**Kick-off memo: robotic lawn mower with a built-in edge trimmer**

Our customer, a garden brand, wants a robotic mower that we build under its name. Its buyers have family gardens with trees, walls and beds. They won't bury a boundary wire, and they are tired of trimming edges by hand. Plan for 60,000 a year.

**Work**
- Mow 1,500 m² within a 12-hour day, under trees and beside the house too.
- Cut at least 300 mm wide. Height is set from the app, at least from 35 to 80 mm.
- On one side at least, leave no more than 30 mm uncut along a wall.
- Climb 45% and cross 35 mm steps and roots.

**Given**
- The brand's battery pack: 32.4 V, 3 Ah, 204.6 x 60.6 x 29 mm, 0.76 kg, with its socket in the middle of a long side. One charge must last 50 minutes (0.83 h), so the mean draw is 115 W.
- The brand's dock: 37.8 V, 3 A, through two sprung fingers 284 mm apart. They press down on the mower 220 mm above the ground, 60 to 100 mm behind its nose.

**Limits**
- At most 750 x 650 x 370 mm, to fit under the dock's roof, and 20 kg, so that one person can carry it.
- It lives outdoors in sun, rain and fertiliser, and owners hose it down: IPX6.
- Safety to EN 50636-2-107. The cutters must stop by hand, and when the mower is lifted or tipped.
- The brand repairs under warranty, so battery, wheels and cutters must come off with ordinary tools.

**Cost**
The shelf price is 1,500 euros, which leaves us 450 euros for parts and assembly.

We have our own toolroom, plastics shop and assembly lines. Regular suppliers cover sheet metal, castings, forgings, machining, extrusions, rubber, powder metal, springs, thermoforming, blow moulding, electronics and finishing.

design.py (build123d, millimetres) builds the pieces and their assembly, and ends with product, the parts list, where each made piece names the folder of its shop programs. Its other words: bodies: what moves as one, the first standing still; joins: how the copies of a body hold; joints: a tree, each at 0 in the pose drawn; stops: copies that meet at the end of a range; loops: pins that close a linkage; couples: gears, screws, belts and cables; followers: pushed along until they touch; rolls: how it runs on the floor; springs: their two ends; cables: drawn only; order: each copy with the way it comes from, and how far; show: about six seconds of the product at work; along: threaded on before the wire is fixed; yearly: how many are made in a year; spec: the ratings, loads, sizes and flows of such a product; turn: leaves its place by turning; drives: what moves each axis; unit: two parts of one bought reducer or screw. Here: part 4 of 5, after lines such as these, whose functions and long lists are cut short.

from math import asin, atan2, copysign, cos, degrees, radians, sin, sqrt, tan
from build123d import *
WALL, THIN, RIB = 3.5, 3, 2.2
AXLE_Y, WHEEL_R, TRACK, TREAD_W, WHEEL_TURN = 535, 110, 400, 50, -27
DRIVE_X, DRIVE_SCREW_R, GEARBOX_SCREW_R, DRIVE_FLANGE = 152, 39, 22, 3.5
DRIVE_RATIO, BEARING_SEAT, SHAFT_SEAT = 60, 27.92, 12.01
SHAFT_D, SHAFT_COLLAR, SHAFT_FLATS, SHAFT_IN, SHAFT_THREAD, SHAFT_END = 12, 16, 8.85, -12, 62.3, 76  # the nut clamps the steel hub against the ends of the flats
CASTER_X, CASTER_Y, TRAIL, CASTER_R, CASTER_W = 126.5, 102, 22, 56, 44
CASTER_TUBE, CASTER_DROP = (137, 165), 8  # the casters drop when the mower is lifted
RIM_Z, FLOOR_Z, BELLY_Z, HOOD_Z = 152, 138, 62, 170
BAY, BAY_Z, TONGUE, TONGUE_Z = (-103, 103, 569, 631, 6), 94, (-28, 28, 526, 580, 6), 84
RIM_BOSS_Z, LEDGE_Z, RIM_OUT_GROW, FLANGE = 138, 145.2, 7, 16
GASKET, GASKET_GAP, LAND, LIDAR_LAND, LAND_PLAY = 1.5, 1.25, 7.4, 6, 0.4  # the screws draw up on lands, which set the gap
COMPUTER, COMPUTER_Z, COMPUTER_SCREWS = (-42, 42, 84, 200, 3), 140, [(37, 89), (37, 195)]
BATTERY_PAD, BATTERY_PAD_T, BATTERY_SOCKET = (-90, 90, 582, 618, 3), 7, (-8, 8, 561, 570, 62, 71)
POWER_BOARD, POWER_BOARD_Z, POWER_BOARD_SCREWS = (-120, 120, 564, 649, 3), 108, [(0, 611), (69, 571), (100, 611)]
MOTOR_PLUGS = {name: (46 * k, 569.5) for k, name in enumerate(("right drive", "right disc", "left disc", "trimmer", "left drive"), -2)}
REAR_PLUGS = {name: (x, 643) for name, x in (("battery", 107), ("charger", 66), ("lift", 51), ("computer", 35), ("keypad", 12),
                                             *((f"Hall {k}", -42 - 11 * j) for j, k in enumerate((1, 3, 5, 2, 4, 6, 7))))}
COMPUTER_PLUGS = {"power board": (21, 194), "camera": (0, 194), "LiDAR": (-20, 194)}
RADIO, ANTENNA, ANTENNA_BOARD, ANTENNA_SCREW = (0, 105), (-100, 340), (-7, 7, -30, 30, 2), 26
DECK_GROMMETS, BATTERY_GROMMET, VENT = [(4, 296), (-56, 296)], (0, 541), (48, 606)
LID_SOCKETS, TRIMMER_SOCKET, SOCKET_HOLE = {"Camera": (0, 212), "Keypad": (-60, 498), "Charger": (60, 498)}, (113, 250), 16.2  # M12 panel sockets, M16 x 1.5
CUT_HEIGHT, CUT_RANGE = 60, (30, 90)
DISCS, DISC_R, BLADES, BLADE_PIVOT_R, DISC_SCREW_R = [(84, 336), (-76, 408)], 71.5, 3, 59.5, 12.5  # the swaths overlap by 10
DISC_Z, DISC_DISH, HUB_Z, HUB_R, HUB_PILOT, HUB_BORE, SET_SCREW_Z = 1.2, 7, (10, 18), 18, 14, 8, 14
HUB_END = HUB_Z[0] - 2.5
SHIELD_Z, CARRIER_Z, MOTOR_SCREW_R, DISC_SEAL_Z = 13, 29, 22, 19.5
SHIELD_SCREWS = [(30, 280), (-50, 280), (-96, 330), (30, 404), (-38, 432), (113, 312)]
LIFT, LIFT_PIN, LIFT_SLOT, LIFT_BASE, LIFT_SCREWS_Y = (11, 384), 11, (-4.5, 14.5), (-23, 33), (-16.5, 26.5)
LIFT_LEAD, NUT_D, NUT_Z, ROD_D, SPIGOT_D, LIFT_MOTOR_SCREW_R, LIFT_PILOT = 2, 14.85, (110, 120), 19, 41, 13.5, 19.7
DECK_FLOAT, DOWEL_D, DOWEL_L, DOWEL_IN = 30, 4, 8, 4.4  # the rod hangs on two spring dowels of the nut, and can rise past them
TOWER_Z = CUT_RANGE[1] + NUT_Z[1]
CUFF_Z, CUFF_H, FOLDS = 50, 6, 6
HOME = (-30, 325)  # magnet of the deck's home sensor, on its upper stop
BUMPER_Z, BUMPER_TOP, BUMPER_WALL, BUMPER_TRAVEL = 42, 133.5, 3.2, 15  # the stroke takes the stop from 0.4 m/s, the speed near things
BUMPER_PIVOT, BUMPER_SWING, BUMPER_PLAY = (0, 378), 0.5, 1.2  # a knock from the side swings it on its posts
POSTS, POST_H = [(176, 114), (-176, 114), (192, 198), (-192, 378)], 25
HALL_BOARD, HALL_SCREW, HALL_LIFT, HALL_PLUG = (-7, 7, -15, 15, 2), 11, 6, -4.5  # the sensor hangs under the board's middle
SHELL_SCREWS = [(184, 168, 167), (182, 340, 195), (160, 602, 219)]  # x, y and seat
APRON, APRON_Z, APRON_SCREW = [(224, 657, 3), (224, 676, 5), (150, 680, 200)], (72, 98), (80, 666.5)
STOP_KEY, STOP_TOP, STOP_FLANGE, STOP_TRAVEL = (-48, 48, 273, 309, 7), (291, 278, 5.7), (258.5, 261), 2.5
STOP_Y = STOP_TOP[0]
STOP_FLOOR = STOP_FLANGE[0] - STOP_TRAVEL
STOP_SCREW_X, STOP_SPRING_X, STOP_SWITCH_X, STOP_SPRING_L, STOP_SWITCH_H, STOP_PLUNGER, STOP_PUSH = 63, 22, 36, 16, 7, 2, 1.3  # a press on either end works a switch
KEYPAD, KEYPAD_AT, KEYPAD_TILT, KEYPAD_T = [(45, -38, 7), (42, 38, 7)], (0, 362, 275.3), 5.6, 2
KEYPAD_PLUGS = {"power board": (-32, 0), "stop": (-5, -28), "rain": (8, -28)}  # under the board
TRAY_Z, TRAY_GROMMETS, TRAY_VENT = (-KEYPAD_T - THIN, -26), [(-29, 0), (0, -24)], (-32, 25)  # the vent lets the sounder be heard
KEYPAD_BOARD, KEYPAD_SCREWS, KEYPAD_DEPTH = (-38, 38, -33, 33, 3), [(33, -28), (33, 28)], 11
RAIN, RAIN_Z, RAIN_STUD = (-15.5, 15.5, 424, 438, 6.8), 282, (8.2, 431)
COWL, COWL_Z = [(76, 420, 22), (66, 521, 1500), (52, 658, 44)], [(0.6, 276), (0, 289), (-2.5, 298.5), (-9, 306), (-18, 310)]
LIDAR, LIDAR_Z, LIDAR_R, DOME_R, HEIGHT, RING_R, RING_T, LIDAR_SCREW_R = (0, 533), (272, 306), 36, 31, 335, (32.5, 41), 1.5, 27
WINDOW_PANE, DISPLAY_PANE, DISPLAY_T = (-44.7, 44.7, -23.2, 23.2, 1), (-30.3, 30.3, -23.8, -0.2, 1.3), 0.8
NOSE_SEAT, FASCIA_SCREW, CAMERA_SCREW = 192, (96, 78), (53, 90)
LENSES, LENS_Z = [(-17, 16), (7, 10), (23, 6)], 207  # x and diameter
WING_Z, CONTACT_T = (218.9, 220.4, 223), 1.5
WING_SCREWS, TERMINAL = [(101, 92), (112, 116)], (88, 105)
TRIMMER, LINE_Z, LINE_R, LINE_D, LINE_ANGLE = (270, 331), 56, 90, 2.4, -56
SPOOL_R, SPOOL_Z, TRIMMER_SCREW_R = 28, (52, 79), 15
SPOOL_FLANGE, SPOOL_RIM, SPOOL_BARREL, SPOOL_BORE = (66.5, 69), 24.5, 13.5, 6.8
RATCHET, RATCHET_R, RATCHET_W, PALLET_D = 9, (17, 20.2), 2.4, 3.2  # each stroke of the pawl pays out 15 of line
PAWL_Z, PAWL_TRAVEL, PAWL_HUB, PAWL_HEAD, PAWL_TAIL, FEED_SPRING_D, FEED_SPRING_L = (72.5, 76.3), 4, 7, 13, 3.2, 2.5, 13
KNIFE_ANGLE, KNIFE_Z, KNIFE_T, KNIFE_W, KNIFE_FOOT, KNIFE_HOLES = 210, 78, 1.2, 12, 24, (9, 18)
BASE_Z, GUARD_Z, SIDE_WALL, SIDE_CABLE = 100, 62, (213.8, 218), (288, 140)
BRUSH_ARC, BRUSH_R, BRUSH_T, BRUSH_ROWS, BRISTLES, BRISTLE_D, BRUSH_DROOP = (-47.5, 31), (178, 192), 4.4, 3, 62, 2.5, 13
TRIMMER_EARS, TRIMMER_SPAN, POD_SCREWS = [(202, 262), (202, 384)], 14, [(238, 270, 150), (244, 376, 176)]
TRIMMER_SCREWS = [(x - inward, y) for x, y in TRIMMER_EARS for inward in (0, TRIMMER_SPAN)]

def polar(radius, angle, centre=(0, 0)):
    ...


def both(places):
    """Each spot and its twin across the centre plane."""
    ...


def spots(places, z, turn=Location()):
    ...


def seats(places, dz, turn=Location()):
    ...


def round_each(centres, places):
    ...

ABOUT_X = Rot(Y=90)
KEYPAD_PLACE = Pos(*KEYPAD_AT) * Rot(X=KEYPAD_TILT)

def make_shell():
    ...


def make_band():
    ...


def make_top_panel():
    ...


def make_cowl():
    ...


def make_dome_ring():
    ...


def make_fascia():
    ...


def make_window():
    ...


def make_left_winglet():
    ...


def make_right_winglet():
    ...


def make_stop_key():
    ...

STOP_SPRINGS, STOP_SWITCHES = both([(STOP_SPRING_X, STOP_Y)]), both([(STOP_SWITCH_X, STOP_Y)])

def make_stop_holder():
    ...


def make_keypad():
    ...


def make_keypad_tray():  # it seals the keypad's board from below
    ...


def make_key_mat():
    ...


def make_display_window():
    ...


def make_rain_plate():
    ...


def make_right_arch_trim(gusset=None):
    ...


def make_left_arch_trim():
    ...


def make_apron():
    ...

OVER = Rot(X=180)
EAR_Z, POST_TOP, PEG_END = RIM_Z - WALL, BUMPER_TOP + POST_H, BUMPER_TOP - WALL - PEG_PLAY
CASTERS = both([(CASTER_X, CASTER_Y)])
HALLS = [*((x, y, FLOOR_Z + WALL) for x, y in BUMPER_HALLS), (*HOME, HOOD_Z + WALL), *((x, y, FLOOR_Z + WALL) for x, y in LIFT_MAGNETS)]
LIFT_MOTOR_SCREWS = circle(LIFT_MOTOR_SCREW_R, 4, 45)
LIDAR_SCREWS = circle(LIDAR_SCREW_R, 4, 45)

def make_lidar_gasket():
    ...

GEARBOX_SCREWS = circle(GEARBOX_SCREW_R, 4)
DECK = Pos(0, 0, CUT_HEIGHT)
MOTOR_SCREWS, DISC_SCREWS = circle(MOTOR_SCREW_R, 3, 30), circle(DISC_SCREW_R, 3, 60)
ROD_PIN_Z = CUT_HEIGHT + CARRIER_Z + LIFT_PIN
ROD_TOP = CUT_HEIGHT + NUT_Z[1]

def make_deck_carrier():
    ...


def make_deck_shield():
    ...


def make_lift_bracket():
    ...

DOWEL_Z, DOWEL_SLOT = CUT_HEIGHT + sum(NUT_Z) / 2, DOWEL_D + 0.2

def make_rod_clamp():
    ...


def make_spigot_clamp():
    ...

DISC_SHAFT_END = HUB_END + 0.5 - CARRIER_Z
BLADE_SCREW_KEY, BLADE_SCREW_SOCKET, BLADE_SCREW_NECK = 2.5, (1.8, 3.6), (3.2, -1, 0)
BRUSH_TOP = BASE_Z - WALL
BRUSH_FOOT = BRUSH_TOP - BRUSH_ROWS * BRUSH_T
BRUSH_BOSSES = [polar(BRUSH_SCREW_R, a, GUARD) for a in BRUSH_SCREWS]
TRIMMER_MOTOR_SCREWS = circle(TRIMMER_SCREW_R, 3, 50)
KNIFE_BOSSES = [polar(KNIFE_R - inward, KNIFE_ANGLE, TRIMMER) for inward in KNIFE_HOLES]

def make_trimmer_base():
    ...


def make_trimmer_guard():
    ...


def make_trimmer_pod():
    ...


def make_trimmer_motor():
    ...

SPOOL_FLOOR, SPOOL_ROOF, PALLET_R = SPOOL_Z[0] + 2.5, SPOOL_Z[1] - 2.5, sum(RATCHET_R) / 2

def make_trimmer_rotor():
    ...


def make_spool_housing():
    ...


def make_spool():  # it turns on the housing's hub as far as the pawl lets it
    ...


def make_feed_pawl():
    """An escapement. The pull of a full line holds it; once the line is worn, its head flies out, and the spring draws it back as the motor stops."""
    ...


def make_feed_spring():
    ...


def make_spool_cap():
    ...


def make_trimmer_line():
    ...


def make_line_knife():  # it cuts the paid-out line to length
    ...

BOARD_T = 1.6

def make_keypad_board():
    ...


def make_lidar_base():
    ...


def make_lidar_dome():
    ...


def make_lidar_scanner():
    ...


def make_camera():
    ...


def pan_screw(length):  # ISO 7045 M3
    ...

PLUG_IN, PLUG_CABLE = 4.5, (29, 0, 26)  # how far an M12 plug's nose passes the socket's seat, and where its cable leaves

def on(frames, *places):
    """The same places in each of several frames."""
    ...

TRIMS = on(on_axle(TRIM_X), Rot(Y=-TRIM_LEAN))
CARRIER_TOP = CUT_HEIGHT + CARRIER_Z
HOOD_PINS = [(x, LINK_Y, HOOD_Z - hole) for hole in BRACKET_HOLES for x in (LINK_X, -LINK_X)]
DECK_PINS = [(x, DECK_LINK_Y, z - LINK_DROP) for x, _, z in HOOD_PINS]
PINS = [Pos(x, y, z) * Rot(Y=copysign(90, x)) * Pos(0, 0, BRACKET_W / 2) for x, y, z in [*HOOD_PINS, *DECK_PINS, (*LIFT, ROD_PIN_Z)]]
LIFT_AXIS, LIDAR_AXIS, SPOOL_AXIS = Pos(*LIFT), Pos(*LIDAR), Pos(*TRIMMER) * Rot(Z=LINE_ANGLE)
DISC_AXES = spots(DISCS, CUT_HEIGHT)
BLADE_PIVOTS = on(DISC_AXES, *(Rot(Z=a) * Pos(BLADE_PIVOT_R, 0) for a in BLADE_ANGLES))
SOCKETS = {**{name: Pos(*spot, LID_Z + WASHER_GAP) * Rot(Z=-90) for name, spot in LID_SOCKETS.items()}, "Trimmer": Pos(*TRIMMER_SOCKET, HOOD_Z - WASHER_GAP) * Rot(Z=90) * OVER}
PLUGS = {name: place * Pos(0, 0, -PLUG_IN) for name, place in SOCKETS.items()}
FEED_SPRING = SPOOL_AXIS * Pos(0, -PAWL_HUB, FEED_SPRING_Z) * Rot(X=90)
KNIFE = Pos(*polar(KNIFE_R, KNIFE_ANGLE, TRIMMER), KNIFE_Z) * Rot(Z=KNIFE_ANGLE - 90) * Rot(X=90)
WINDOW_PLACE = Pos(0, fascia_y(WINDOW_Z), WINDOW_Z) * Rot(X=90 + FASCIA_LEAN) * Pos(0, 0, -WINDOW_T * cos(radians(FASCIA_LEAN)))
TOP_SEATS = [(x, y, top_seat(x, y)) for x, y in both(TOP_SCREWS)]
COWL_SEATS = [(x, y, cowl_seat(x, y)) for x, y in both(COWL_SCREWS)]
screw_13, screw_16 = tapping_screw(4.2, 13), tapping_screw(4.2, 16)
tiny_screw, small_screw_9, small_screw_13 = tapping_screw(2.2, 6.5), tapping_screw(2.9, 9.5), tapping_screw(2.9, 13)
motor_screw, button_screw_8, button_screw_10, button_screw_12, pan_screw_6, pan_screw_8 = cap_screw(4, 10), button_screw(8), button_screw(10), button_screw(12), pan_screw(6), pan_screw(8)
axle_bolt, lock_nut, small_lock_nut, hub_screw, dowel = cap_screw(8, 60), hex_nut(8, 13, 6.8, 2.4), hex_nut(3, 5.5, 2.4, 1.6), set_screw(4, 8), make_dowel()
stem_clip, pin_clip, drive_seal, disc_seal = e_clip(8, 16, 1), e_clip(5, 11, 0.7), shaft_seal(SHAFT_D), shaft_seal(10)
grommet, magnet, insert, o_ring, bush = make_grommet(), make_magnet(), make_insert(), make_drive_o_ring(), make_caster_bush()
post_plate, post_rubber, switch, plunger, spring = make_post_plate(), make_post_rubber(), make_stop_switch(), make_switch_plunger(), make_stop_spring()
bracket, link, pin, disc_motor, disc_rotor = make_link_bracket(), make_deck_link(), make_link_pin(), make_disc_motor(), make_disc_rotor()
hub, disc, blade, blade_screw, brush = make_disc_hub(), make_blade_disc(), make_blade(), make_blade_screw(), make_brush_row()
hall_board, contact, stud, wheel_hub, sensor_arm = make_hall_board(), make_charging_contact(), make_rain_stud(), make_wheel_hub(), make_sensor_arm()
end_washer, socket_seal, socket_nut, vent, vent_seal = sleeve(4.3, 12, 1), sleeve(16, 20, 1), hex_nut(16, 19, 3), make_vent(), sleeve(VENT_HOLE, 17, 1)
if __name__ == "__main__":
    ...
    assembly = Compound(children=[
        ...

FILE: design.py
        Pos(*LIFT, CUT_HEIGHT + CUFF_Z) * make_rod_clamp(),  # Rod clamp-1
        Pos(*LIFT, HOOD_Z - CUFF_H + 0.5) * make_spigot_clamp(),  # Spigot clamp-1
        Pos(*LIFT, CARRIER_TOP) * make_lift_bracket(),  # Lift bracket-1
        DECK * make_deck_carrier(),  # Deck carrier-1
        DECK * make_deck_shield(),  # Deck shield-1
        *[place * screw_13 for place in spots(SHIELD_SCREWS, CUT_HEIGHT + SHIELD_Z, OVER)],  # Shield screw
        *[place * disc_motor for place in spots(DISCS, CARRIER_TOP)],  # Disc motor
        *[place * disc_rotor for place in spots(DISCS, CARRIER_TOP)],  # Disc rotor
        *[place * motor_screw for place in spots(round_each(DISCS, MOTOR_SCREWS), CARRIER_TOP - WALL, OVER)],  # Disc motor screw
        *[place * disc_seal for place in spots(DISCS, CUT_HEIGHT + DISC_SEAL_Z + 7, OVER)],  # Disc seal
        *[place * hub for place in DISC_AXES],  # Disc hub
        *[place * hub_screw for place in on(DISC_AXES, Pos(3.4 + 8, 0, SET_SCREW_Z) * ABOUT_X)],  # Hub set screw
        *[place * end_washer for place in on(DISC_AXES, Pos(0, 0, HUB_END) * OVER)],  # Hub washer
        *[place * button_screw_10 for place in on(DISC_AXES, Pos(0, 0, HUB_END - 1) * OVER)],  # Hub end screw
        *[place * disc for place in DISC_AXES],  # Blade disc
        *[place * button_screw_10 for place in on(DISC_AXES, *spots(DISC_SCREWS, DISC_DISH, OVER))],  # Disc screw
        *[place * insert for place in on(BLADE_PIVOTS, Pos(0, 0, DISC_Z) * OVER)],  # Blade insert
        *[place * blade for place in BLADE_PIVOTS],  # Blade
        *[place * blade_screw for place in on(BLADE_PIVOTS, Pos(0, 0, DISC_Z) * OVER)],  # Blade screw
        Pos(*LIDAR, LIDAR_Z[0] - GASKET_GAP) * make_lidar_gasket(),  # LiDAR gasket-1
        LIDAR_AXIS * make_lidar_base(),  # LiDAR base-1
        LIDAR_AXIS * make_lidar_scanner(),  # LiDAR scanner-1
        LIDAR_AXIS * make_lidar_dome(),  # LiDAR dome-1
        *[place * pan_screw(10) for place in on([LIDAR_AXIS], *spots(LIDAR_SCREWS, LIDAR_Z[0] - GASKET_GAP - WALL, OVER))],  # LiDAR screw
        make_shell(),  # Shell-1
        *[place * screw_13 for place in seats(both(SHELL_SCREWS), -THIN, OVER)],  # Shell screw
        make_camera(),  # Camera-1
        make_fascia(),  # Fascia-1
        WINDOW_PLACE * make_window(),  # Window-1
        *[place * screw_13 for place in spots(both([CAMERA_SCREW, FASCIA_SCREW]), NOSE_SEAT + THIN)],  # Nose screw
        make_band(),  # Band-1
        make_top_panel(),  # Top panel-1
        *[place * screw_16 for place in seats(TOP_SEATS, -THIN, OVER)],  # Top screw
        make_left_winglet(),  # Left winglet-1
        make_right_winglet(),  # Right winglet-1
        *[place * contact for place in (Pos(0, 0, WING_Z[0]), Pos(0, 0, WING_Z[1]) * Rot(Y=180))],  # Charging contact
        *[place * pan_screw_8 for place in spots(both([TERMINAL]), WING_Z[0], OVER)],  # Terminal screw
        *[place * small_lock_nut for place in spots(both([TERMINAL]), WING_Z[1])],  # Terminal nut
        *[place * small_screw_13 for place in spots(both(WING_SCREWS), WING_Z[0], OVER)],  # Winglet screw
        make_cowl(),  # Cowl-1

        *[place * small_screw_9 for place in seats(COWL_SEATS, -THIN, OVER)],  # Cowl screw
        Pos(*LIDAR, COWL_Z[-1][1]) * make_dome_ring(),  # Dome ring-1
        make_rain_plate(),  # Rain plate-1
        *[place * stud for place in spots(both([RAIN_STUD]), RAIN_Z + 2)],  # Rain stud
        *[place * small_lock_nut for place in spots(both([RAIN_STUD]), RAIN_Z - THIN, OVER)],  # Stud nut
        KEYPAD_PLACE * make_keypad(),  # Keypad-1
        KEYPAD_PLACE * make_key_mat(),  # Key mat-1
        KEYPAD_PLACE * Pos(0, 0, -DISPLAY_T) * make_display_window(),  # Display window-1
        KEYPAD_PLACE * Pos(0, 0, -KEYPAD_DEPTH - BOARD_T) * make_keypad_board(),  # Keypad board-1
        *[place * small_screw_9 for place in on([KEYPAD_PLACE], *spots(both(KEYPAD_SCREWS), -KEYPAD_DEPTH - BOARD_T, OVER))],  # Keypad screw
        KEYPAD_PLACE * make_keypad_tray(),  # Keypad tray-1
        make_stop_key(),  # Stop key-1
        make_stop_holder(),  # Stop holder-1
        *[place * spring for place in spots(STOP_SPRINGS, STOP_FLOOR)],  # Stop spring
        *[place * switch for place in spots(STOP_SWITCHES, STOP_FLOOR)],  # Stop switch
        *[place * plunger for place in spots(STOP_SWITCHES, STOP_FLOOR)],  # Switch plunger
        *[place * small_screw_9 for place in spots(both([(STOP_SCREW_X, STOP_Y)]), STOP_FLOOR - THIN, OVER)],  # Stop holder screw
        TRIMS[0] * make_left_arch_trim(),  # Left arch trim-1
        TRIMS[1] * make_right_arch_trim(),  # Right arch trim-1
        make_apron(),  # Apron-1
        *[place * screw_13 for place in spots(both([APRON_SCREW]), RIM_BOSS_Z - THIN, OVER)],  # Apron screw
        make_trimmer_base(),  # Trimmer base-1
        *[place * screw_13 for place in spots(TRIMMER_SCREWS, RIM_BOSS_Z - THIN, OVER)],  # Trimmer screw
        make_trimmer_pod(),  # Trimmer pod-1
        *[place * screw_13 for place in seats(POD_SCREWS, -THIN, OVER)],  # Pod screw
        Pos(*TRIMMER, BASE_Z) * make_trimmer_motor(),  # Trimmer motor-1
        Pos(*TRIMMER, BASE_Z) * Rot(Z=LINE_ANGLE) * make_trimmer_rotor(),  # Trimmer rotor-1
        *[place * pan_screw_8 for place in spots(round_each([TRIMMER], TRIMMER_MOTOR_SCREWS), BRUSH_TOP, OVER)],  # Trimmer motor screw
        *[Pos(0, 0, BRUSH_FOOT + (k + 0.5) * BRUSH_T) * brush for k in range(BRUSH_ROWS)],  # Brush row
        make_trimmer_guard(),  # Trimmer guard-1
        *[place * small_screw_13 for place in spots(BRUSH_BOSSES, BRUSH_FOOT - THIN, OVER)],  # Guard screw
        KNIFE * make_line_knife(),  # Line knife-1
        *[place * small_screw_9 for place in spots(KNIFE_BOSSES, KNIFE_Z - KNIFE_T, OVER)],  # Knife screw
        SPOOL_AXIS * make_spool_housing(),  # Spool housing-1
        SPOOL_AXIS * make_feed_pawl(),  # Feed pawl-1
        FEED_SPRING * make_feed_spring(),  # Feed spring-1
        SPOOL_AXIS * make_spool(),  # Spool-1
        SPOOL_AXIS * make_trimmer_line(),  # Trimmer line-1
        SPOOL_AXIS * make_spool_cap(),  # Spool cap-1
        Pos(*TRIMMER, SPOOL_Z[0]) * OVER * button_screw_12,  # Spool screw-1
    ])


# ---------------------------------------------------------------- product
WHITE, DARK, BLACK, STEEL = "#eeeff3 plastic", "#2f3032 plastic", "#1d1d1f plastic", "stainless steel"
X, Y, Z = [1, 0, 0], [0, 1, 0], [0, 0, 1]
ABOVE, BELOW, SIDES = Z, [0, 0, -1], (("left", [1, 0, 0]), ("right", [-1, 0, 0]))


def made(material, finish, *names, **words):
    return {name: {"folder": name.lower().replace(" ", "_"), "material": material, "finish": finish, **words} for name in names}


def bought(kind, *names, **words):
    return {name: {"bought": kind, **words} for name in names}


def thread(d, start, end, male=False):
    return {"male": male, "d": d, "pitch": {3: 0.5, 4: 0.7, 8: 1.25, 12: 1, 16: 1.5}[d], "from": list(start), "to": list(end)}


def tapped(d, places, z0, z1):
    return [thread(d, (x, y, z0), (x, y, z1)) for x, y in places]


def no(name, first, last=None):
    """The copies of a piece from first to last."""
    return [f"{name}-{k}" for k in range(first, (last or first) + 1)]


def of(k, **counts):
    """The k-th set of copies, given how many of each piece a set has."""
    return [copy for name, n in counts.items() for copy in no(name.replace("_", " "), k * n + 1, k * n + n)]


def step(copies, way=None, travel=20, **words):
    return {"put": [copies] if isinstance(copies, str) else copies, **({"from": way, "travel": travel} if way else {}), **words}


def group(name, *steps):
    return {"group": name, "steps": list(steps)}


def back(way):
    return [-v for v in way]


def hinge(name, parent, point, axis, **words):
    return {"name": name, "type": "hinge", "on": parent, "moves": name, "at": list(point), "axis": axis, **words}


def slide(name, point, axis, travel, parent="chassis", **words):
    return {"name": name, "type": "slide", "on": parent, "moves": name, "at": list(point), "axis": axis, "range": travel, **words}


def cable(d, *way, finish="black rubber"):
    """way: stations (x, y, z), each with its direction where that is fixed, and its body where that moves."""
    points = [Vector(*station[:3]) for station in way]
    through = []
    for k, (_, _, _, *rest) in enumerate(way):
        heading = next((r for r in rest if not isinstance(r, str)), points[min(k + 1, len(way) - 1)] - points[max(k - 1, 0)])
        through.append([next((r for r in rest if isinstance(r, str)), "chassis"), [round(v, 1) for v in points[k]], [round(v, 2) for v in Vector(heading).normalized()]])
    return {"d": d, "finish": finish, "through": through}


def up_through(spot):
    """Up through a grommet in the hood, and away to the rear under the lid."""
    x, y = spot
    return [(x, y, HOOD_Z - 8, ABOVE), (x, y, HOOD_Z + 2, ABOVE), (x, y + 15, HOOD_Z + 15.5, Y)]


def station(place, point, way):
    """A point and a direction of a placed piece."""
    return (*(place * Pos(*point)).position, list((place * Pos(*way)).position - place.position))


def into_plug(name, aside=0.0):
    return station(PLUGS[name], Vector(PLUG_CABLE) + (0, aside, 0), back(X))


def from_socket(name):
    return station(SOCKETS[name], (0, 0, -19), BELOW)


def through_tray(k, way, aside=(0, 0)):
    """Through a grommet in the keypad's tray."""
    return station(KEYPAD_PLACE, Vector(*TRAY_GROMMETS[k], TRAY_Z[1] - WALL / 2) + aside, way)


def plug(name, pin=0.0):
    """Down into a socket of the power board; a single wire goes to its own pin, this far from the middle."""
    x, y = {**MOTOR_PLUGS, **REAR_PLUGS}[name]
    return [(x + 4 * pin, y - 24, POWER_BOARD_Z + 46, Y), (x + pin, y, POWER_BOARD_Z + 12, BELOW)]


def keypad_plug(name, way, pin=0.0):
    return (*(KEYPAD_PLACE * Pos(*KEYPAD_PLUGS[name]) * Pos(pin, 0, -KEYPAD_DEPTH - BOARD_T - 7)).position, way)


def hall_plug(k):
    x, y, z = HALLS[k - 1]
    return x, y + HALL_PLUG, z + HALL_LIFT + 8, ABOVE


def drive_steps(k, side, out):
    rings = lambda n: [f"Drive bearing outer ring-{2 * k + n}", f"Drive bearing inner ring-{2 * k + n}"]
    return [group(f"{side} shaft", step(of(k, Drive_shaft=1)), step(rings(1), back(out), 30), step(rings(2), out, 60)),
            group(f"{side} drive", step(of(k, Drive_housing=1)), step(of(k, Drive_seal=1), back(out), 45), step(f"@{side} shaft", back(out), 85),
                  step(of(k, Drive_motor=1, Drive_rotor=1, Drive_carrier=1), back(out)), step(of(k, Screw_seal=4), out), step(of(k, Gearbox_screw=4), out),
                  step(f"Drive O-ring-{k + 1}", back(out), 110)),
            step(f"@{side} drive", out, 120), step(of(k, Drive_screw=4), out)]


def caster_steps(k, side):  # the tyre is moulded round the hub
    rings = lambda n: [f"Caster bearing outer ring-{2 * k + n}", f"Caster bearing inner ring-{2 * k + n}"]
    return [group(f"{side} caster wheel", step(of(k, Caster_hub=1)), step(of(k, Caster_tyre=1), X), step(rings(2), back(X)), step(of(k, Caster_spacer=1), X, 35), step(rings(1), X)),
            group(f"{side} arm", step(of(k, Sensor_arm=1)), step(f"Magnet-{k + 6}", ABOVE), step(f"Magnet screw-{k + 6}", ABOVE)),
            group(f"{side} caster", step(of(k, Caster_fork=1)), step(f"@{side} arm", ABOVE), step(of(k, Caster_stem=1), ABOVE, 25), step(f"@{side} caster wheel", X, 50), step(of(k, Caster_bolt=1), X, 70),
                  step(of(k, Caster_washer=1), back(X)), step(of(k, Caster_nut=1), back(X))),
            step(f"@{side} caster", BELOW, 140), step(of(k, Stem_clip=1), back(X), 15)]


def pin_steps(numbers):
    ways = [(n, X if PINS[n - 1].position.X > 0 else back(X)) for n in numbers]
    return [s for n, way in ways for s in (step(f"Link pin-{n}", way, 28), step(f"Pin clip-{n}", ABOVE if way == X else BELOW, 8))]


def wheel_steps(k, side, out):  # the wheel is moulded round the hub, and the tread round the wheel
    return [group(f"{side} wheel", step(of(k, Wheel_hub=1)), step(of(k, Wheel=1), out), step(of(k, Tread=1), out), step(of(k, Wheel_cover=1), out), step(of(k, Wheel_cover_screw=3), back(out), 45)),
            step(f"@{side} wheel", out, 70), step(of(k, Wheel_washer=1), out), step(of(k, Wheel_nut=1), out), step(of(k, Hub_cap=1), out)]


def disc_steps(k, side):
    return [group(f"{side} disc", step(of(k, Blade_disc=1)), step(of(k, Blade_insert=3), BELOW), step(of(k, Blade=3), BELOW), step(of(k, Blade_screw=3), BELOW)),
            step(f"@{side} disc", BELOW), step(of(k, Disc_screw=3), BELOW)]


GEARMOTOR = "brushless planetary gear motor 32 V 50 W, 60:1, 3630 rpm, with Hall sensors, gearbox 52"
LIFT_UNIT = "worm gear motor 24 V 5 W 120 rpm with pulse encoder, lead screw Tr8x2 and brass nut"
DISC_MOTOR, TRIMMER_MOTOR = "brushless motor 32 V 100 W 3000 rpm, 56 x 44, with Hall sensors, IP67", "brushless motor 32 V 90 W 8500 rpm, 42 x 53, with Hall sensors, IP67"
DOME_UNIT, POST, SWITCH = "360 degree dome LiDAR 12 V 6 W with brushless scan motor, IP67", "waisted rubber buffer mount 15 x 25 M4, two tapped holes", "sealed microswitch 30 V 0.1 A, normally closed, with leads"
CASTER_BALLS = "sealed stainless ball bearing 608-2RS, 8 x 22 x 7"
CONNECTORS = {"Camera": "M12 A, 8 pins, {}, 30 V, 2 A", "Keypad": "M12 A, 12 pins, {}, 30 V, 1.5 A", "Charger": "M12 A, 4 pins, {}, 250 V, 4 A", "Trimmer": "M12 hybrid, 3 power and 5 signal pins, {}, 60 V, 8 A"}
KEYPAD_UP = [0, -sin(radians(KEYPAD_TILT)), cos(radians(KEYPAD_TILT))]

product = {
    "name": "Robotic lawn mower with two blade discs, edge trimmer and two LiDARs",
    "yearly": 60000,
    "pieces": {
        **made("ASA", WHITE, "Shell", "Top panel", "Wheel cover"),
        **made("ASA", DARK, "Band", "Fascia", "Left winglet", "Right winglet", "Cowl", "Left arch trim", "Right arch trim", "Trimmer pod", "Stop holder", "Keypad tray"),
        **made("ASA", "#d8252c plastic", "Stop key"),
        **made("ASA", "#b4b6ba paint", "Dome ring", "Rain plate"),
        **made("PC", DARK, "Keypad"),
        **made("PC", "clear", "Window"),
        **made("PC", "#0c0c0e plastic", "Display window"),
        **made("PP", DARK, "Bumper", "Apron", "Brush row"),
        **made("PP-GF30", DARK, "Tub", "Lid", "Battery cover", "Deck carrier", "Deck shield", "Trimmer base", "Trimmer guard"),
        **made("PA6-GF30", DARK, "Drive housing", "Wheel", "Caster fork", "Caster hub", "Deck link", "Blade disc", "Spool housing", "Spool", "Spool cap"),
        **made("acetal (POM)", "grey plastic", "Sensor arm", "Feed pawl"),
        **made("rubber EPDM", "black rubber", "Tread", "Caster tyre", "Plate gasket", "LiDAR gasket"),
        **made("rubber EPDM", "black rubber", "Bellows", flexible=True),
        **made("silicone", "grey rubber", "Rim seal"),
        **made("TPU", "#38393b rubber", "Key mat", "Hub cap"),
        **made("foam", "black foam", "Battery pad", "Battery gasket"),
        **made("aluminium A380", "aluminium", "Finned plate", threads=tapped(3, both(COMPUTER_SCREWS), COMPUTER_Z, COMPUTER_Z - 6)),
        **made("aluminium 6061-T6", "aluminium", "Lift rod"),
        **made("sintered stainless steel", STEEL, "Wheel hub"),
        **made("aluminium 6061-T6", "aluminium", "Disc hub", threads=[*tapped(4, DISC_SCREWS, *HUB_Z), thread(4, (HUB_R, 0, SET_SCREW_Z), (HUB_BORE / 2, 0, SET_SCREW_Z))]),
        **made("stainless steel 303", STEEL, "Drive shaft", threads=[thread(8, (0, 0, SHAFT_END), (0, 0, SHAFT_THREAD + 2), True)]),
        **made("stainless steel 304", STEEL, "Caster stem", "Link pin", "Link bracket", "Charging contact", "Stop spring", "Feed spring"),
        **made("steel DC01", "zinc steel", "Lift bracket"),
        **made("stainless steel 304", STEEL, "Rain stud", threads=[thread(3, (0, 0, -11), (0, 0, -1), True)]),
        **made("stainless steel 304", STEEL, "Blade screw", threads=[thread(4, (0, 0, -6), (0, 0, BLADE_SCREW_NECK[1]), True)]),
        **made("stainless steel 420", STEEL, "Blade", "Line knife"),
        **made("FR4", "green", "Navigation board", "Power board", "Keypad board", "Hall board"),
        **bought(GEARMOTOR, "Drive motor", material="steel", finish="zinc steel", grams=720, threads=tapped(4, GEARBOX_SCREWS, 0, -9)),
        **bought(GEARMOTOR, "Drive rotor", material="steel", grams=170),
        **bought(GEARMOTOR, "Drive carrier", material="steel", grams=62),
        **bought(DISC_MOTOR, "Disc motor", material="steel", finish="black paint", grams=420, threads=tapped(4, MOTOR_SCREWS, 0, 8)),
        **bought(DISC_MOTOR, "Disc rotor", material="steel", grams=180, threads=tapped(4, [(0, 0)], DISC_SHAFT_END, DISC_SHAFT_END + 11)),
        **bought(TRIMMER_MOTOR, "Trimmer motor", material="steel", finish="black paint", grams=260, threads=tapped(3, TRIMMER_MOTOR_SCREWS, 0, 6)),
        **bought(TRIMMER_MOTOR, "Trimmer rotor", material="steel", grams=130, threads=tapped(4, [(0, 0)], SPOOL_FLOOR + 0.5 - BASE_Z, SPOOL_FLOOR + 12.5 - BASE_Z)),
        **bought(LIFT_UNIT, "Lift motor", material="steel", finish="zinc steel", grams=170, threads=tapped(3, LIFT_MOTOR_SCREWS, TOWER_Z + WALL, TOWER_Z + WALL + 6)),
        **bought(LIFT_UNIT, "Lead screw", material="stainless steel", grams=32),
        **bought(LIFT_UNIT, "Lift nut", material="brass", finish="brass", grams=10),
        **bought(DOME_UNIT, "LiDAR base", material="aluminium", finish="black paint", grams=200, threads=tapped(3, LIDAR_SCREWS, LIDAR_Z[0], LIDAR_Z[0] + 8)),
        **bought(DOME_UNIT, "LiDAR scanner", material="PC", finish=BLACK, grams=50),
        **bought(DOME_UNIT, "LiDAR dome", material="PC", finish="chrome", grams=12),
        **bought("camera and depth LiDAR module 5 V 4 W, IP67", "Camera", material="aluminium", finish="black paint", grams=130),
        **bought("lithium-ion battery pack 9S 32.4 V 3 Ah with protection board and thermistor", "Battery", material="ABS", finish=BLACK, grams=760),
        **bought("system-in-package computer with its power supply, memory, flash and clock inside, BGA-256, 5 V 4 W", "Processor", material="epoxy", finish=BLACK, grams=1),
        **bought(SWITCH, "Stop switch", material="PBT", finish=BLACK, grams=1.5),
        **bought(SWITCH, "Switch plunger", material="acetal", finish="red plastic", grams=0.1),
        **bought(POST, "Post plate", material="zinc steel", finish="zinc steel", grams=2.3, threads=tapped(4, [(0, 0)], 0, 4.3)),
        **bought(POST, "Post rubber", material="rubber CR", finish="black rubber", grams=2.5, flexible=True),
        **bought("nylon trimmer line 2.4 mm, 2.5 m", "Trimmer line", material="nylon", finish="#1590e6 plastic", grams=13),
        **bought("split rubber grommet IP66 for a 20 mm hole in a 3.5 mm wall, cable 4 to 5", "Grommet", material="rubber EPDM", finish="black rubber", grams=2.5, flexible=True),
        **bought("split rubber grommet IP66 for a 20 mm hole in a 3.5 mm wall, cable 6.5 to 7.5", "Battery grommet", material="rubber EPDM", finish="black rubber", grams=2.5, flexible=True),
        **{f"{name} socket": {"bought": "circular connector " + kind.format("panel, front mount"), "material": "brass", "finish": "nickel", "grams": 21.6,
                              "threads": [thread(16, (0, 0, -15), (0, 0, 0), True), thread(12, (0, 0, -5), (0, 0, 4))]} for name, kind in CONNECTORS.items()},
        **{f"{name} plug": {"bought": "circular cable plug " + kind.format("angled"), "material": "PA6", "finish": BLACK, "grams": 22, "threads": [thread(12, (0, 0, 0), (0, 0, 8.5), True)]} for name, kind in CONNECTORS.items()},
        **bought("brass lock nut M16 x 1.5, 19 across flats, 3 thick", "Socket nut", material="brass", finish="nickel", grams=2.8, threads=tapped(16, [(0, 0)], 0, 3)),
        **bought("2.4 GHz dipole antenna on a 60 x 14 board, with U.FL lead", "Antenna", material="FR4", finish=BLACK, grams=4),
        **bought("snap-in membrane vent for a 12 mm hole", "Vent", material="PA6", finish=BLACK, grams=2),
        **bought("rubber sealing washer 12 x 17 x 1", "Vent seal", material="rubber EPDM", finish="black rubber", grams=0.1),
        **bought("rubber sealing washer 16 x 20 x 1", "Socket seal", material="rubber EPDM", finish="black rubber", grams=0.1),
        **bought("bonded steel washer with nitrile lip, 4.9 x 8.6 x 1", "Screw seal", material="steel", finish="zinc steel", grams=0.3),
        **bought("self-adhesive thermal gap pad 18 x 18 x 1, 3 W/mK", "Thermal pad", material="silicone", finish="grey rubber", grams=0.7),
        **bought("rotary shaft seal 12 x 22 x 7, type A, nbr", "Drive seal", material="rubber NBR", finish="black rubber", grams=4),
        **bought("rotary shaft seal 10 x 22 x 7, type A, nbr", "Disc seal", material="rubber NBR", finish="black rubber", grams=4),
        **bought("acetal collar bush, bore 10, outside 12, 7 long", "Caster bush", material="acetal", finish="grey plastic", grams=0.5),
        **bought("neodymium ring magnet, outside 10, bore 3.2, 3 high", "Magnet", material="steel", finish="nickel", grams=1.6),
        **bought("spacer sleeve 8.2 x 12 x 14", "Caster spacer", material="steel", finish="zinc steel", grams=7),
        **bought("stepless ear clamp 22.6", "Rod clamp", material=STEEL, finish=STEEL, grams=2),
        **bought("stepless ear clamp 44", "Spigot clamp", material=STEEL, finish=STEEL, grams=4),
        **bought("BEARING 6001", "Drive bearing outer ring", "Drive bearing inner ring"),  # 6001-2RS, sealed and greased for life
        **bought(CASTER_BALLS, "Caster bearing outer ring", material=STEEL, finish=STEEL, grams=8),
        **bought(CASTER_BALLS, "Caster bearing inner ring", material=STEEL, finish=STEEL, grams=4),
        **bought("ORING 55x2", "Drive O-ring"), **bought("INSERT M4x6", "Blade insert"),
        **bought("DIN6799 8", "Stem clip"), **bought("DIN6799 5", "Pin clip"),
        **bought("TAPPING 4.2x13", "Lid screw", "Plate screw", "Drive screw", "Bracket screw", "Shield screw", "Shell screw", "Nose screw", "Apron screw", "Trimmer screw", "Pod screw", "Peg screw"),
        **bought("TAPPING 4.2x16", "Top screw", "Battery screw"), **bought("TAPPING 2.2x6.5", "Hall board screw", "Antenna screw"), **bought("TAPPING 2.9x13", "Winglet screw", "Guard screw"),
        **bought("TAPPING 2.9x9.5", "Power board screw", "Wheel cover screw", "Cowl screw", "Keypad screw", "Stop holder screw", "Magnet screw", "Knife screw"),
        # Machine screws without a lock nut, and the blade screws, come with a locking patch on their thread
        **bought("ISO4762 M4x10", "Gearbox screw", "Disc motor screw"), **bought("ISO4762 M8x60", "Caster bolt"), **bought("ISO4026 M4x8", "Hub set screw"),
        **bought("slotted spring pin ISO 8752 4 x 8, heavy duty", "Nut dowel", material="spring steel", finish="oiled spring steel", grams=0.5),
        **bought("ISO7380 M4x8", "Post screw"), **bought("ISO7380 M4x10", "Disc screw", "Hub end screw"), **bought("ISO7380 M4x12", "Spool screw"),
        **bought("ISO7045 M3x6", "Navigation board screw"), **bought("ISO7045 M3x8", "Lift motor screw", "Trimmer motor screw", "Terminal screw"), **bought("ISO7045 M3x10", "LiDAR screw"),
        **bought("ISO7040 M8", "Wheel nut", "Caster nut"), **bought("ISO10511 M3", "Stud nut", "Terminal nut"),
        **bought("ISO7089 M8", "Wheel washer", "Caster washer"), **bought("ISO7089 M4", "Post washer"),
        **bought("large or penny washer M5, 20 x 1.2, zinc steel", "Peg washer", material="steel", finish="zinc steel", grams=2.8),
        **bought("large or penny washer ISO7093 M4, 12 x 1, zinc steel", "Hub washer", material="steel", finish="zinc steel", grams=0.8),
    },
    "bodies": {
        "chassis": ["Tub-1"],
        **{name: copies for k, (side, _) in enumerate(SIDES) for name, copies in {
            f"{side} wheel": of(k, Drive_shaft=1, Drive_carrier=1, Drive_bearing_inner_ring=2, Wheel_hub=1, Wheel=1, Tread=1, Wheel_cover=1, Wheel_cover_screw=3, Wheel_washer=1, Wheel_nut=1, Hub_cap=1),
            f"{side} rotor": of(k, Drive_rotor=1),
            f"{side} drop": [*of(k, Sensor_arm=1), f"Magnet-{k + 6}", f"Magnet screw-{k + 6}"],
            f"{side} caster": of(k, Caster_stem=1, Stem_clip=1, Caster_fork=1, Caster_bearing_inner_ring=2, Caster_spacer=1, Caster_bolt=1, Caster_washer=1, Caster_nut=1),
            f"{side} caster wheel": of(k, Caster_hub=1, Caster_tyre=1, Caster_bearing_outer_ring=2),
            f"{side} disc": of(k, Disc_rotor=1, Disc_hub=1, Hub_set_screw=1, Hub_washer=1, Hub_end_screw=1, Blade_disc=1, Disc_screw=3, Blade_insert=3, Blade_screw=3),
            f"{side} switch": of(k, Switch_plunger=1)}.items()},
        **{f"blade {k}": no("Blade", k) for k in range(1, 2 * BLADES + 1)},
        "upper link": ["Deck link-1"], "lower link": ["Deck link-2"],
        "deck": ["Deck carrier-1", "Deck shield-1", "Lift bracket-1", "Magnet-5", "Magnet screw-5", *no("Shield screw", 1, 6), *no("Link bracket", 3, 4), *no("Bracket screw", 5, 10), *no("Link pin", 5, 8), *no("Pin clip", 5, 8),
                 *no("Disc motor", 1, 2), *no("Disc motor screw", 1, 6), *no("Disc seal", 1, 2)],
        "lift": ["Lift nut-1", *no("Nut dowel", 1, 2)],
        "float": ["Lift rod-1", "Bellows-1", "Rod clamp-1", "Link pin-9", "Pin clip-9"],  # only the bellows' lower cuff moves
        "lead screw": ["Lead screw-1"],
        "trimmer": ["Trimmer rotor-1", "Spool housing-1", "Spool cap-1", "Trimmer line-1", "Spool screw-1"],
        "spool": ["Spool-1"], "pawl": ["Feed pawl-1"],
        "scanner": ["LiDAR scanner-1"],
        "bumper": ["Bumper-1", *no("Magnet", 1, 4), *no("Magnet screw", 1, 4), *no("Post plate", 1, 4), *no("Post washer", 1, 4), *no("Post screw", 1, 4)],
        "stop key": ["Stop key-1"],
    },
    "joins": [
        *([a, b, "press"] for k in (0, 1) for many, one in (
            (of(k, Drive_bearing_outer_ring=2, Drive_seal=1), of(k, Drive_housing=1)), (of(k, Drive_bearing_inner_ring=2), of(k, Drive_shaft=1)), (of(k, Hub_cap=1), of(k, Wheel=1)),
            (of(k, Caster_bush=2), ["Tub-1"]), (of(k, Caster_stem=1), of(k, Caster_fork=1)), (of(k, Caster_bearing_outer_ring=2), of(k, Caster_hub=1)),
            (of(k, Disc_seal=1), ["Deck carrier-1"]), (of(k, Nut_dowel=1), ["Lift nut-1"]), (of(k, Blade_insert=3), of(k, Blade_disc=1))) for a in many for b in one),  # the knurled inserts are melted in
        *([f"{a}-{k}", f"{b}-{k}", "overmould"] for a, b in (("Wheel", "Wheel hub"), ("Tread", "Wheel"), ("Caster tyre", "Caster hub")) for k in (1, 2)),
        *([switch, "Stop holder-1", "snap"] for switch in no("Stop switch", 1, 2)), ["Vent-1", "Lid-1", "snap"], ["Vent-2", "Keypad tray-1", "snap"],
        ["Rod clamp-1", "Bellows-1", "clamp"], ["Bellows-1", "Lift rod-1", "clamp"],  # the spigot clamp holds the upper cuff on the tub in the same way
        ["Processor-1", "Navigation board-1", "solder"], ["Keypad tray-1", "Top panel-1", "glue"],
        ["Window-1", "Fascia-1", "glue"], ["Keypad-1", "Top panel-1", "glue"], ["Display window-1", "Keypad-1", "glue"], ["Key mat-1", "Keypad-1", "glue"], ["Dome ring-1", "Cowl-1", "glue"], ["Battery pad-1", "Battery-1", "glue"],
        ["Left arch trim-1", "Shell-1", "glue"], ["Right arch trim-1", "Shell-1", "glue"], ["Thermal pad-1", "Finned plate-1", "glue"],  # both pads are self-adhesive
    ],
    "joints": [
        hinge("upper link", "chassis", HOOD_PINS[0], X), hinge("deck", "upper link", DECK_PINS[0], X), hinge("lower link", "chassis", HOOD_PINS[2], X),
        slide("lift", (*LIFT, ROD_TOP), Z, [height - CUT_HEIGHT for height in CUT_RANGE]), hinge("lead screw", "chassis", (*LIFT, TOWER_Z), Z),
        slide("float", (*LIFT, DOWEL_Z), Z, [0, DECK_FLOAT], "lift"),  # the ground raises the deck, until the rod meets the lift motor
        *(joint for k, (side, (sign, _, _)) in enumerate(SIDES) for joint in (
            hinge(f"{side} wheel", "chassis", (sign * TRACK / 2, AXLE_Y, WHEEL_R), X), hinge(f"{side} rotor", "chassis", (sign * (DRIVE_X - 70), AXLE_Y, WHEEL_R), X),
            slide(f"{side} drop", (*CASTERS[k], RIM_Z), Z, [-CASTER_DROP, 0], lifted=True),
            hinge(f"{side} caster", f"{side} drop", (*CASTERS[k], RIM_Z), Z), hinge(f"{side} caster wheel", f"{side} caster", (CASTERS[k][0], CASTER_Y + TRAIL, CASTER_R), X),
            hinge(f"{side} disc", "deck", (*DISCS[k], CARRIER_TOP), Z), slide(f"{side} switch", (*STOP_SWITCHES[k], STOP_FLOOR + STOP_SWITCH_H), Z, [-1.5, 0]))),
        *(hinge(f"blade {k + 1}", f"{SIDES[k // BLADES][0]} disc", pivot.position, Z) for k, pivot in enumerate(BLADE_PIVOTS)),
        hinge("trimmer", "chassis", (*TRIMMER, BASE_Z), Z), hinge("scanner", "chassis", (*LIDAR, LIDAR_Z[1]), Z),
        hinge("spool", "trimmer", (*TRIMMER, SPOOL_FLANGE[1]), Z), slide("pawl", (*TRIMMER, PAWL_Z[0]), [*polar(1, LINE_ANGLE + 90), 0], [0, PAWL_TRAVEL], "trimmer"),
        slide("bumper", (*BUMPER_PIVOT, BUMPER_TOP), Y, {"slide": [-BUMPER_PLAY, BUMPER_TRAVEL], "turn": [-BUMPER_SWING, BUMPER_SWING]}, type="turn-slide", about=Z),
        slide("stop key", (0, STOP_Y, STOP_FLANGE[1]), Z, [-STOP_TRAVEL, 0]),  # a flip-flop latches the stop; the key also rocks on its flange
    ],
    "stops": [{"joint": joint, "at": place, "between": pair} for joint, place, pair in (
        ("bumper.slide", -BUMPER_PLAY, ["Bumper-1", "Tub-1"]), ("bumper.slide", BUMPER_TRAVEL, ["Bumper-1", "Tub-1"]), ("stop key", 0, ["Stop key-1", "Top panel-1"]), ("stop key", -STOP_TRAVEL, ["Stop key-1", "Stop holder-1"]),
        ("lift", CUT_RANGE[0] - CUT_HEIGHT, ["Lift nut-1", "Lead screw-1"]), ("lift", CUT_RANGE[1] - CUT_HEIGHT, ["Lift nut-1", "Lift motor-1"]),
        ("float", 0, ["Lift rod-1", "Nut dowel-1"]), ("pawl", 0, ["Feed pawl-1", "Spool housing-1"]), ("pawl", PAWL_TRAVEL, ["Feed pawl-1", "Spool housing-1"]),
        *(stop for k, (side, _) in enumerate(SIDES) for stop in ((f"{side} drop", 0, [f"Caster stem-{k + 1}", f"Caster bush-{2 * k + 1}"]), (f"{side} drop", -CASTER_DROP, [f"Stem clip-{k + 1}", f"Caster bush-{2 * k + 2}"]))))],
    "loops": [{"between": ["lower link", "deck"], "at": list(DECK_PINS[2]), "axis": X}, {"between": ["deck", "float"], "type": "slot", "at": [*LIFT, ROD_PIN_Z], "axis": X, "along": Y}],
    "couples": [*({"follows": f"{side} rotor", "drive": f"{side} wheel", "ratio": DRIVE_RATIO, "between": of(k, Drive_rotor=1, Drive_carrier=1), "unit": True} for k, (side, _) in enumerate(SIDES)),
                {"follows": "lead screw", "drive": "lift", "ratio": -360 / LIFT_LEAD, "between": ["Lead screw-1", "Lift nut-1"], "unit": True}],
    "followers": [*({"joint": f"{side} switch", "between": [f"Switch plunger-{k + 1}", "Stop key-1"], "toward": 1} for k, (side, _) in enumerate(SIDES)),
                  {"joint": "float", "between": ["Lift rod-1", "Nut dowel-1"], "toward": -1},  # the deck's weight hangs the rod on the dowels
                  {"joint": "spool", "between": ["Spool-1", "Feed pawl-1"], "toward": 1, "runs_on": 360 / RATCHET}],  # the spinning line pulls it round

    "springs": [*({"copy": f"Stop spring-{k + 1}", "from": ["chassis", [*spot, STOP_FLOOR]], "to": ["stop key", [*spot, STOP_FLOOR + STOP_SPRING_L]]} for k, spot in enumerate(STOP_SPRINGS)),
                *({"copy": f"Post rubber-{k + 1}", "from": ["chassis", [*spot, POST_TOP - 1.5]], "to": ["bumper", [*spot, BUMPER_TOP + 1.5]]} for k, spot in enumerate(POSTS)),
                {"copy": "Feed spring-1", "from": ["trimmer", list(FEED_SPRING.position)], "to": ["pawl", list((FEED_SPRING * Pos(0, 0, FEED_SPRING_L)).position)]},
                {"copy": "Bellows-1", "from": ["float", [*LIFT, CUT_HEIGHT + CUFF_Z - 1]], "to": ["chassis", [*LIFT, HOOD_Z]]}],  # a seal that folds, with next to no force
    "drives": [*({"joint": f"{side} wheel", "by": of(k, Drive_motor=1, Drive_rotor=1), "rated": 6, "peak": 10, "speed": 363} for k, (side, _) in enumerate(SIDES)),
               *({"joint": f"{side} disc", "by": of(k, Disc_motor=1, Disc_rotor=1), "rated": 0.32, "peak": 0.55, "speed": 18000} for k, (side, _) in enumerate(SIDES)),
               {"joint": "lift", "by": ["Lift motor-1", "Lead screw-1"], "rated": 150, "peak": 250, "speed": 4},
               {"joint": "trimmer", "by": ["Trimmer motor-1", "Trimmer rotor-1"], "rated": 0.1, "peak": 0.18, "speed": 51000},
               {"joint": "scanner", "by": ["LiDAR base-1", "LiDAR scanner-1"], "rated": 0.002, "peak": 0.005, "speed": 3600}],  # the bought LiDAR runs its own scan motor
    "rolls": {"along": [0, -1, 0], "wheels": [[f"{side} {name}", f"{tyre}-{k + 1}"] for name, tyre in (("wheel", "Tread"), ("caster wheel", "Caster tyre")) for k, (side, _) in enumerate(SIDES)]},
    # Rails: 32.4 V from the battery, by way of a 30 A 58 V blade fuse and the main switch of two MOSFETs; charged with 37.8 V 3 A through the winglets' contacts, which a diode leaves dead off the dock;
    # 12 V 3 A and 3.3 V 0.5 A from converters on the power board; 5 V 3 A from the navigation board's converter. All boards are lacquered.
    # The middle key closes the main switch, or the dock wakes the safety controller, which holds it; a long press or a low battery lets it open, and then 0.06 mA flows.
    # Drive motors (1.9 A rated, 3.5 peak), disc motors (3.9 and 6.6 A) and trimmer (3.5 and 6.3 A): each has a DRV8320 with six MOSFETs, a shunt, and its own lines for enable and fault.
    # With lift and electronics that is 17 A rated and 28 A at every peak at once; the controller reads the shunts and keeps the sum under 20 A. The motors brake on their windings.
    # Lift motor (1 A peak): DRV8871, pulsed down to 24 V. Its encoder, the seven Hall boards, an accelerometer (tilt), the rain studs and the volts of battery and dock are inputs of the controller.
    # Stop key: two normally closed switches, by way of the keypad board. Either of them, or the watchdog, clears a flip-flop that brakes all five motors and stops the lift; only the start key sets it again.
    # Lift sensors (Hall boards 6 and 7): when both casters drop, comparators brake discs and trimmer without the controller; a broken lead counts as a drop.
    # One caster alone drops into every hollow of the lawn; the controller brakes the cutters once that lasts for 1 s. All magnets lie south pole up.
    # LiDAR (12 V) and camera (5 V): shielded cables to the navigation board, which has 12 V and a serial line from the power board, and a coaxial lead to the antenna.
    "cables": [
        cable(7, (0, BATTERY_SOCKET[2], 66.5, back(Y)), (*BATTERY_GROMMET, TONGUE_Z + 1, ABOVE), (*BATTERY_GROMMET, 100, ABOVE), (20, 556, 150), (66, 590, 164), *plug("battery"), finish="red rubber"),
        *(cable(4.5, (sign * 72, 526, WHEEL_R + 19, ABOVE), *plug(f"{side} drive")) for side, (sign, _, _) in SIDES),
        cable(4.5, (DISCS[0][0] - 28, DISCS[0][1], 104, back(X), "deck"), (22, 322, 104, back(Y), "deck"), *up_through(DECK_GROMMETS[0]), (40, 360, 184), (42, 400, 183), (22, 480, 176), *plug("left disc")),
        cable(4.5, (DISCS[1][0], DISCS[1][1] - 28, 104, back(Y), "deck"), (-62, 330, 104, back(Y), "deck"), *up_through(DECK_GROMMETS[1]), (-62, 384, 183), (-44, 480, 175), *plug("right disc")),
        cable(4.5, (TRIMMER[0] - 16.5, TRIMMER[1] - 13, SIDE_CABLE[1], [-1, -0.8, 0]), (SIDE_WALL[1] - 2, *SIDE_CABLE, back(X)), (170, 294, 128), (136, 304, 129, back(X)), into_plug("Trimmer")),
        cable(3.5, from_socket("Trimmer"), (TRIMMER_SOCKET[0], 262, 198, Y), (111, 292, 184), (98, 400, 183), (88, 470, 172), (54, 524, 158), *plug("trimmer")),
        cable(4, (LIFT[0], 446, TOWER_Z + 4, BELOW), (14, 466, 182, Y), (24, 560, 174), *plug("lift")),
        cable(4, (*COMPUTER_PLUGS["power board"], COMPUTER_Z + 10, ABOVE), (34, 222, 181, Y), (54, 300, 181), (52, 440, 181), (36, 500, 181), (34, 570, 180), *plug("computer"), finish="grey rubber"),
        cable(4, (*LIDAR, LIDAR_Z[0], BELOW), (0, 530, 208, BELOW), (-14, 502, 183, back(Y)), (-18, 384, 183), (-14, 310, 183), (-18, 222, 181, back(Y)), (*COMPUTER_PLUGS["LiDAR"], COMPUTER_Z + 10, BELOW)),
        cable(1.2, (RADIO[0] + 5, RADIO[1] - 6, COMPUTER_Z + 5, ABOVE), (-20, 120, 156), (-46, 190, 172), (-60, 232, 179), (-86, 290, 183), (-96, 330, 187), (*ANTENNA, HOOD_Z + WALL + HALL_LIFT + BOARD_T, BELOW)),
        cable(4.5, (0, CAMERA_SCREW[1] + 10, LENS_Z, Y), into_plug("Camera")),
        cable(4, from_socket("Camera"), (*COMPUTER_PLUGS["camera"], COMPUTER_Z + 10, BELOW)),
        cable(4.5, keypad_plug("power board", BELOW), through_tray(0, BELOW), (-44, 396, 220), into_plug("Keypad"), finish="grey rubber"),
        cable(4.5, from_socket("Keypad"), (-54, 520, 162, Y), (-20, 580, 170), *plug("keypad"), finish="grey rubber"),
        # The six wires of the stop switches and the rain studs pass their grommet in one glue-lined sleeve
        *(cable(1.2, (x + dx, y, STOP_FLOOR, BELOW), (x / 2 + 2 * dx, y + 22, 236, Y), through_tray(1, ABOVE, (copysign(0.7, x), dx / 3 - 0.6)), keypad_plug("stop", ABOVE, copysign(2, x) + dx / 2), finish="red rubber")
          for x, y in STOP_SWITCHES for dx in (2, -2)),
        *(cable(1.2, (x, y, RAIN_Z - 9, BELOW), (x / 2, y - 14, 250), (x / 4, y - 50, 245.3, back(Y)), (x / 8, 346, 243.4), through_tray(1, ABOVE, (copysign(0.7, x), 1.2)), keypad_plug("rain", ABOVE, copysign(1, x))) for x, y in both([RAIN_STUD])),
        *(cable(2.5, (sign * TERMINAL[0], TERMINAL[1] + 3, WING_Z[0] - 2.5, Y), (sign * 56, 186, 215), (24 + sign * 36, 254, 212), (56 + sign * 5, 340, 212), into_plug("Charger", 1.3 * sign), finish=colour)
          for sign, colour in ((1, "red rubber"), (-1, "black rubber"))),
        cable(4.5, from_socket("Charger"), (62, 522, 164, Y), (68, 580, 176), *plug("charger"), finish="red rubber"),
        *(cable(3.5, hall_plug(k), (sign * 68, 97, 164, Y), (sign * 62, 136, 166), (sign * 64, 190, 181), (sign * 70, 300, 185), (sign * 77, 506, 184), (sign * 30 - 44, 570, 184), *plug(f"Hall {k}"), finish="grey rubber") for k, sign in ((1, 1), (2, -1))),
        *(cable(3.5, hall_plug(k), (sign * 75, 160, 175), (sign * 74, 200, 179), (sign * 80, 300, 178), (sign * 82, 506, 178), (sign * 40 - 60, 570, 176), *plug(f"Hall {k}"), finish="grey rubber") for k, sign in ((6, 1), (7, -1))),
        cable(3.5, hall_plug(3), (145, 224, 168, Y), (146, 385, 168, Y), (132, 428, 168), (116, 470, 168), (20, 590, 184), *plug("Hall 3"), finish="grey rubber"),
        cable(3.5, hall_plug(4), (-134, 398, 168, Y), (-128, 480, 168), (-96, 580, 168), *plug("Hall 4"), finish="grey rubber"),
        cable(3.5, hall_plug(5), (HOME[0], 335, 197, Y), (-33, 354, 185), (-48, 400, 186), (-44, 480, 185), (-44, 540, 184), *plug("Hall 5"), finish="grey rubber"),
    ],
    "order": [
        step("Tub-1"), step("Socket seal-4", BELOW, 60), step("Trimmer socket-1", BELOW, 60), step("Socket nut-4", ABOVE), step(["Caster bush-1", "Caster bush-3"], BELOW), step(["Caster bush-2", "Caster bush-4"], ABOVE),
        group("board", step("Navigation board-1"), step("Processor-1", BELOW)),
        group("computer", step("Finned plate-1"), step("Thermal pad-1", ABOVE), step("@board", ABOVE), step(no("Navigation board screw", 1, 4), ABOVE), step("Plate gasket-1", ABOVE)),
        step("@computer", BELOW, 40), step(no("Plate screw", 1, 8), BELOW),
        *(s for k, (side, out) in enumerate(SIDES) for s in drive_steps(k, side, out)),
        step(no("Post plate", 5, 8), BELOW), step(no("Post rubber", 1, 4), BELOW), step(no("Post plate", 1, 4), BELOW), step(no("Post washer", 5, 8), ABOVE), step(no("Post screw", 5, 8), ABOVE),
        group("bumper", step("Bumper-1"), step(no("Magnet", 1, 4), ABOVE), step(no("Magnet screw", 1, 4), ABOVE)), step("@bumper", BELOW, 100), step(no("Post washer", 1, 4), BELOW), step(no("Post screw", 1, 4), BELOW),
        step(no("Peg washer", 1, 2), BELOW), step(no("Peg screw", 1, 2), BELOW),
        group("lift", step(["Lift motor-1", "Lead screw-1", "Lift nut-1"]), step("Lift rod-1", BELOW, 60), step("Nut dowel-1", X, 8), step("Nut dowel-2", back(X), 8)),
        step("@lift", ABOVE, 125), step(no("Lift motor screw", 1, 4), BELOW, 120), step("Spigot clamp-1", BELOW, 90), step("Bellows-1", BELOW, 90),
        step("Rod clamp-1", in_place="opened"),  # both ear clamps go on wide and are then pinched shut
        group("linkage", step("Deck link-1"), step(no("Link bracket", 1, 2), back(Y), 30), *pin_steps((1, 2)), step("Deck link-2", Y, 30), *pin_steps((3, 4)),
              step(no("Link bracket", 3, 4), Y, 30), *pin_steps(range(5, 9))),
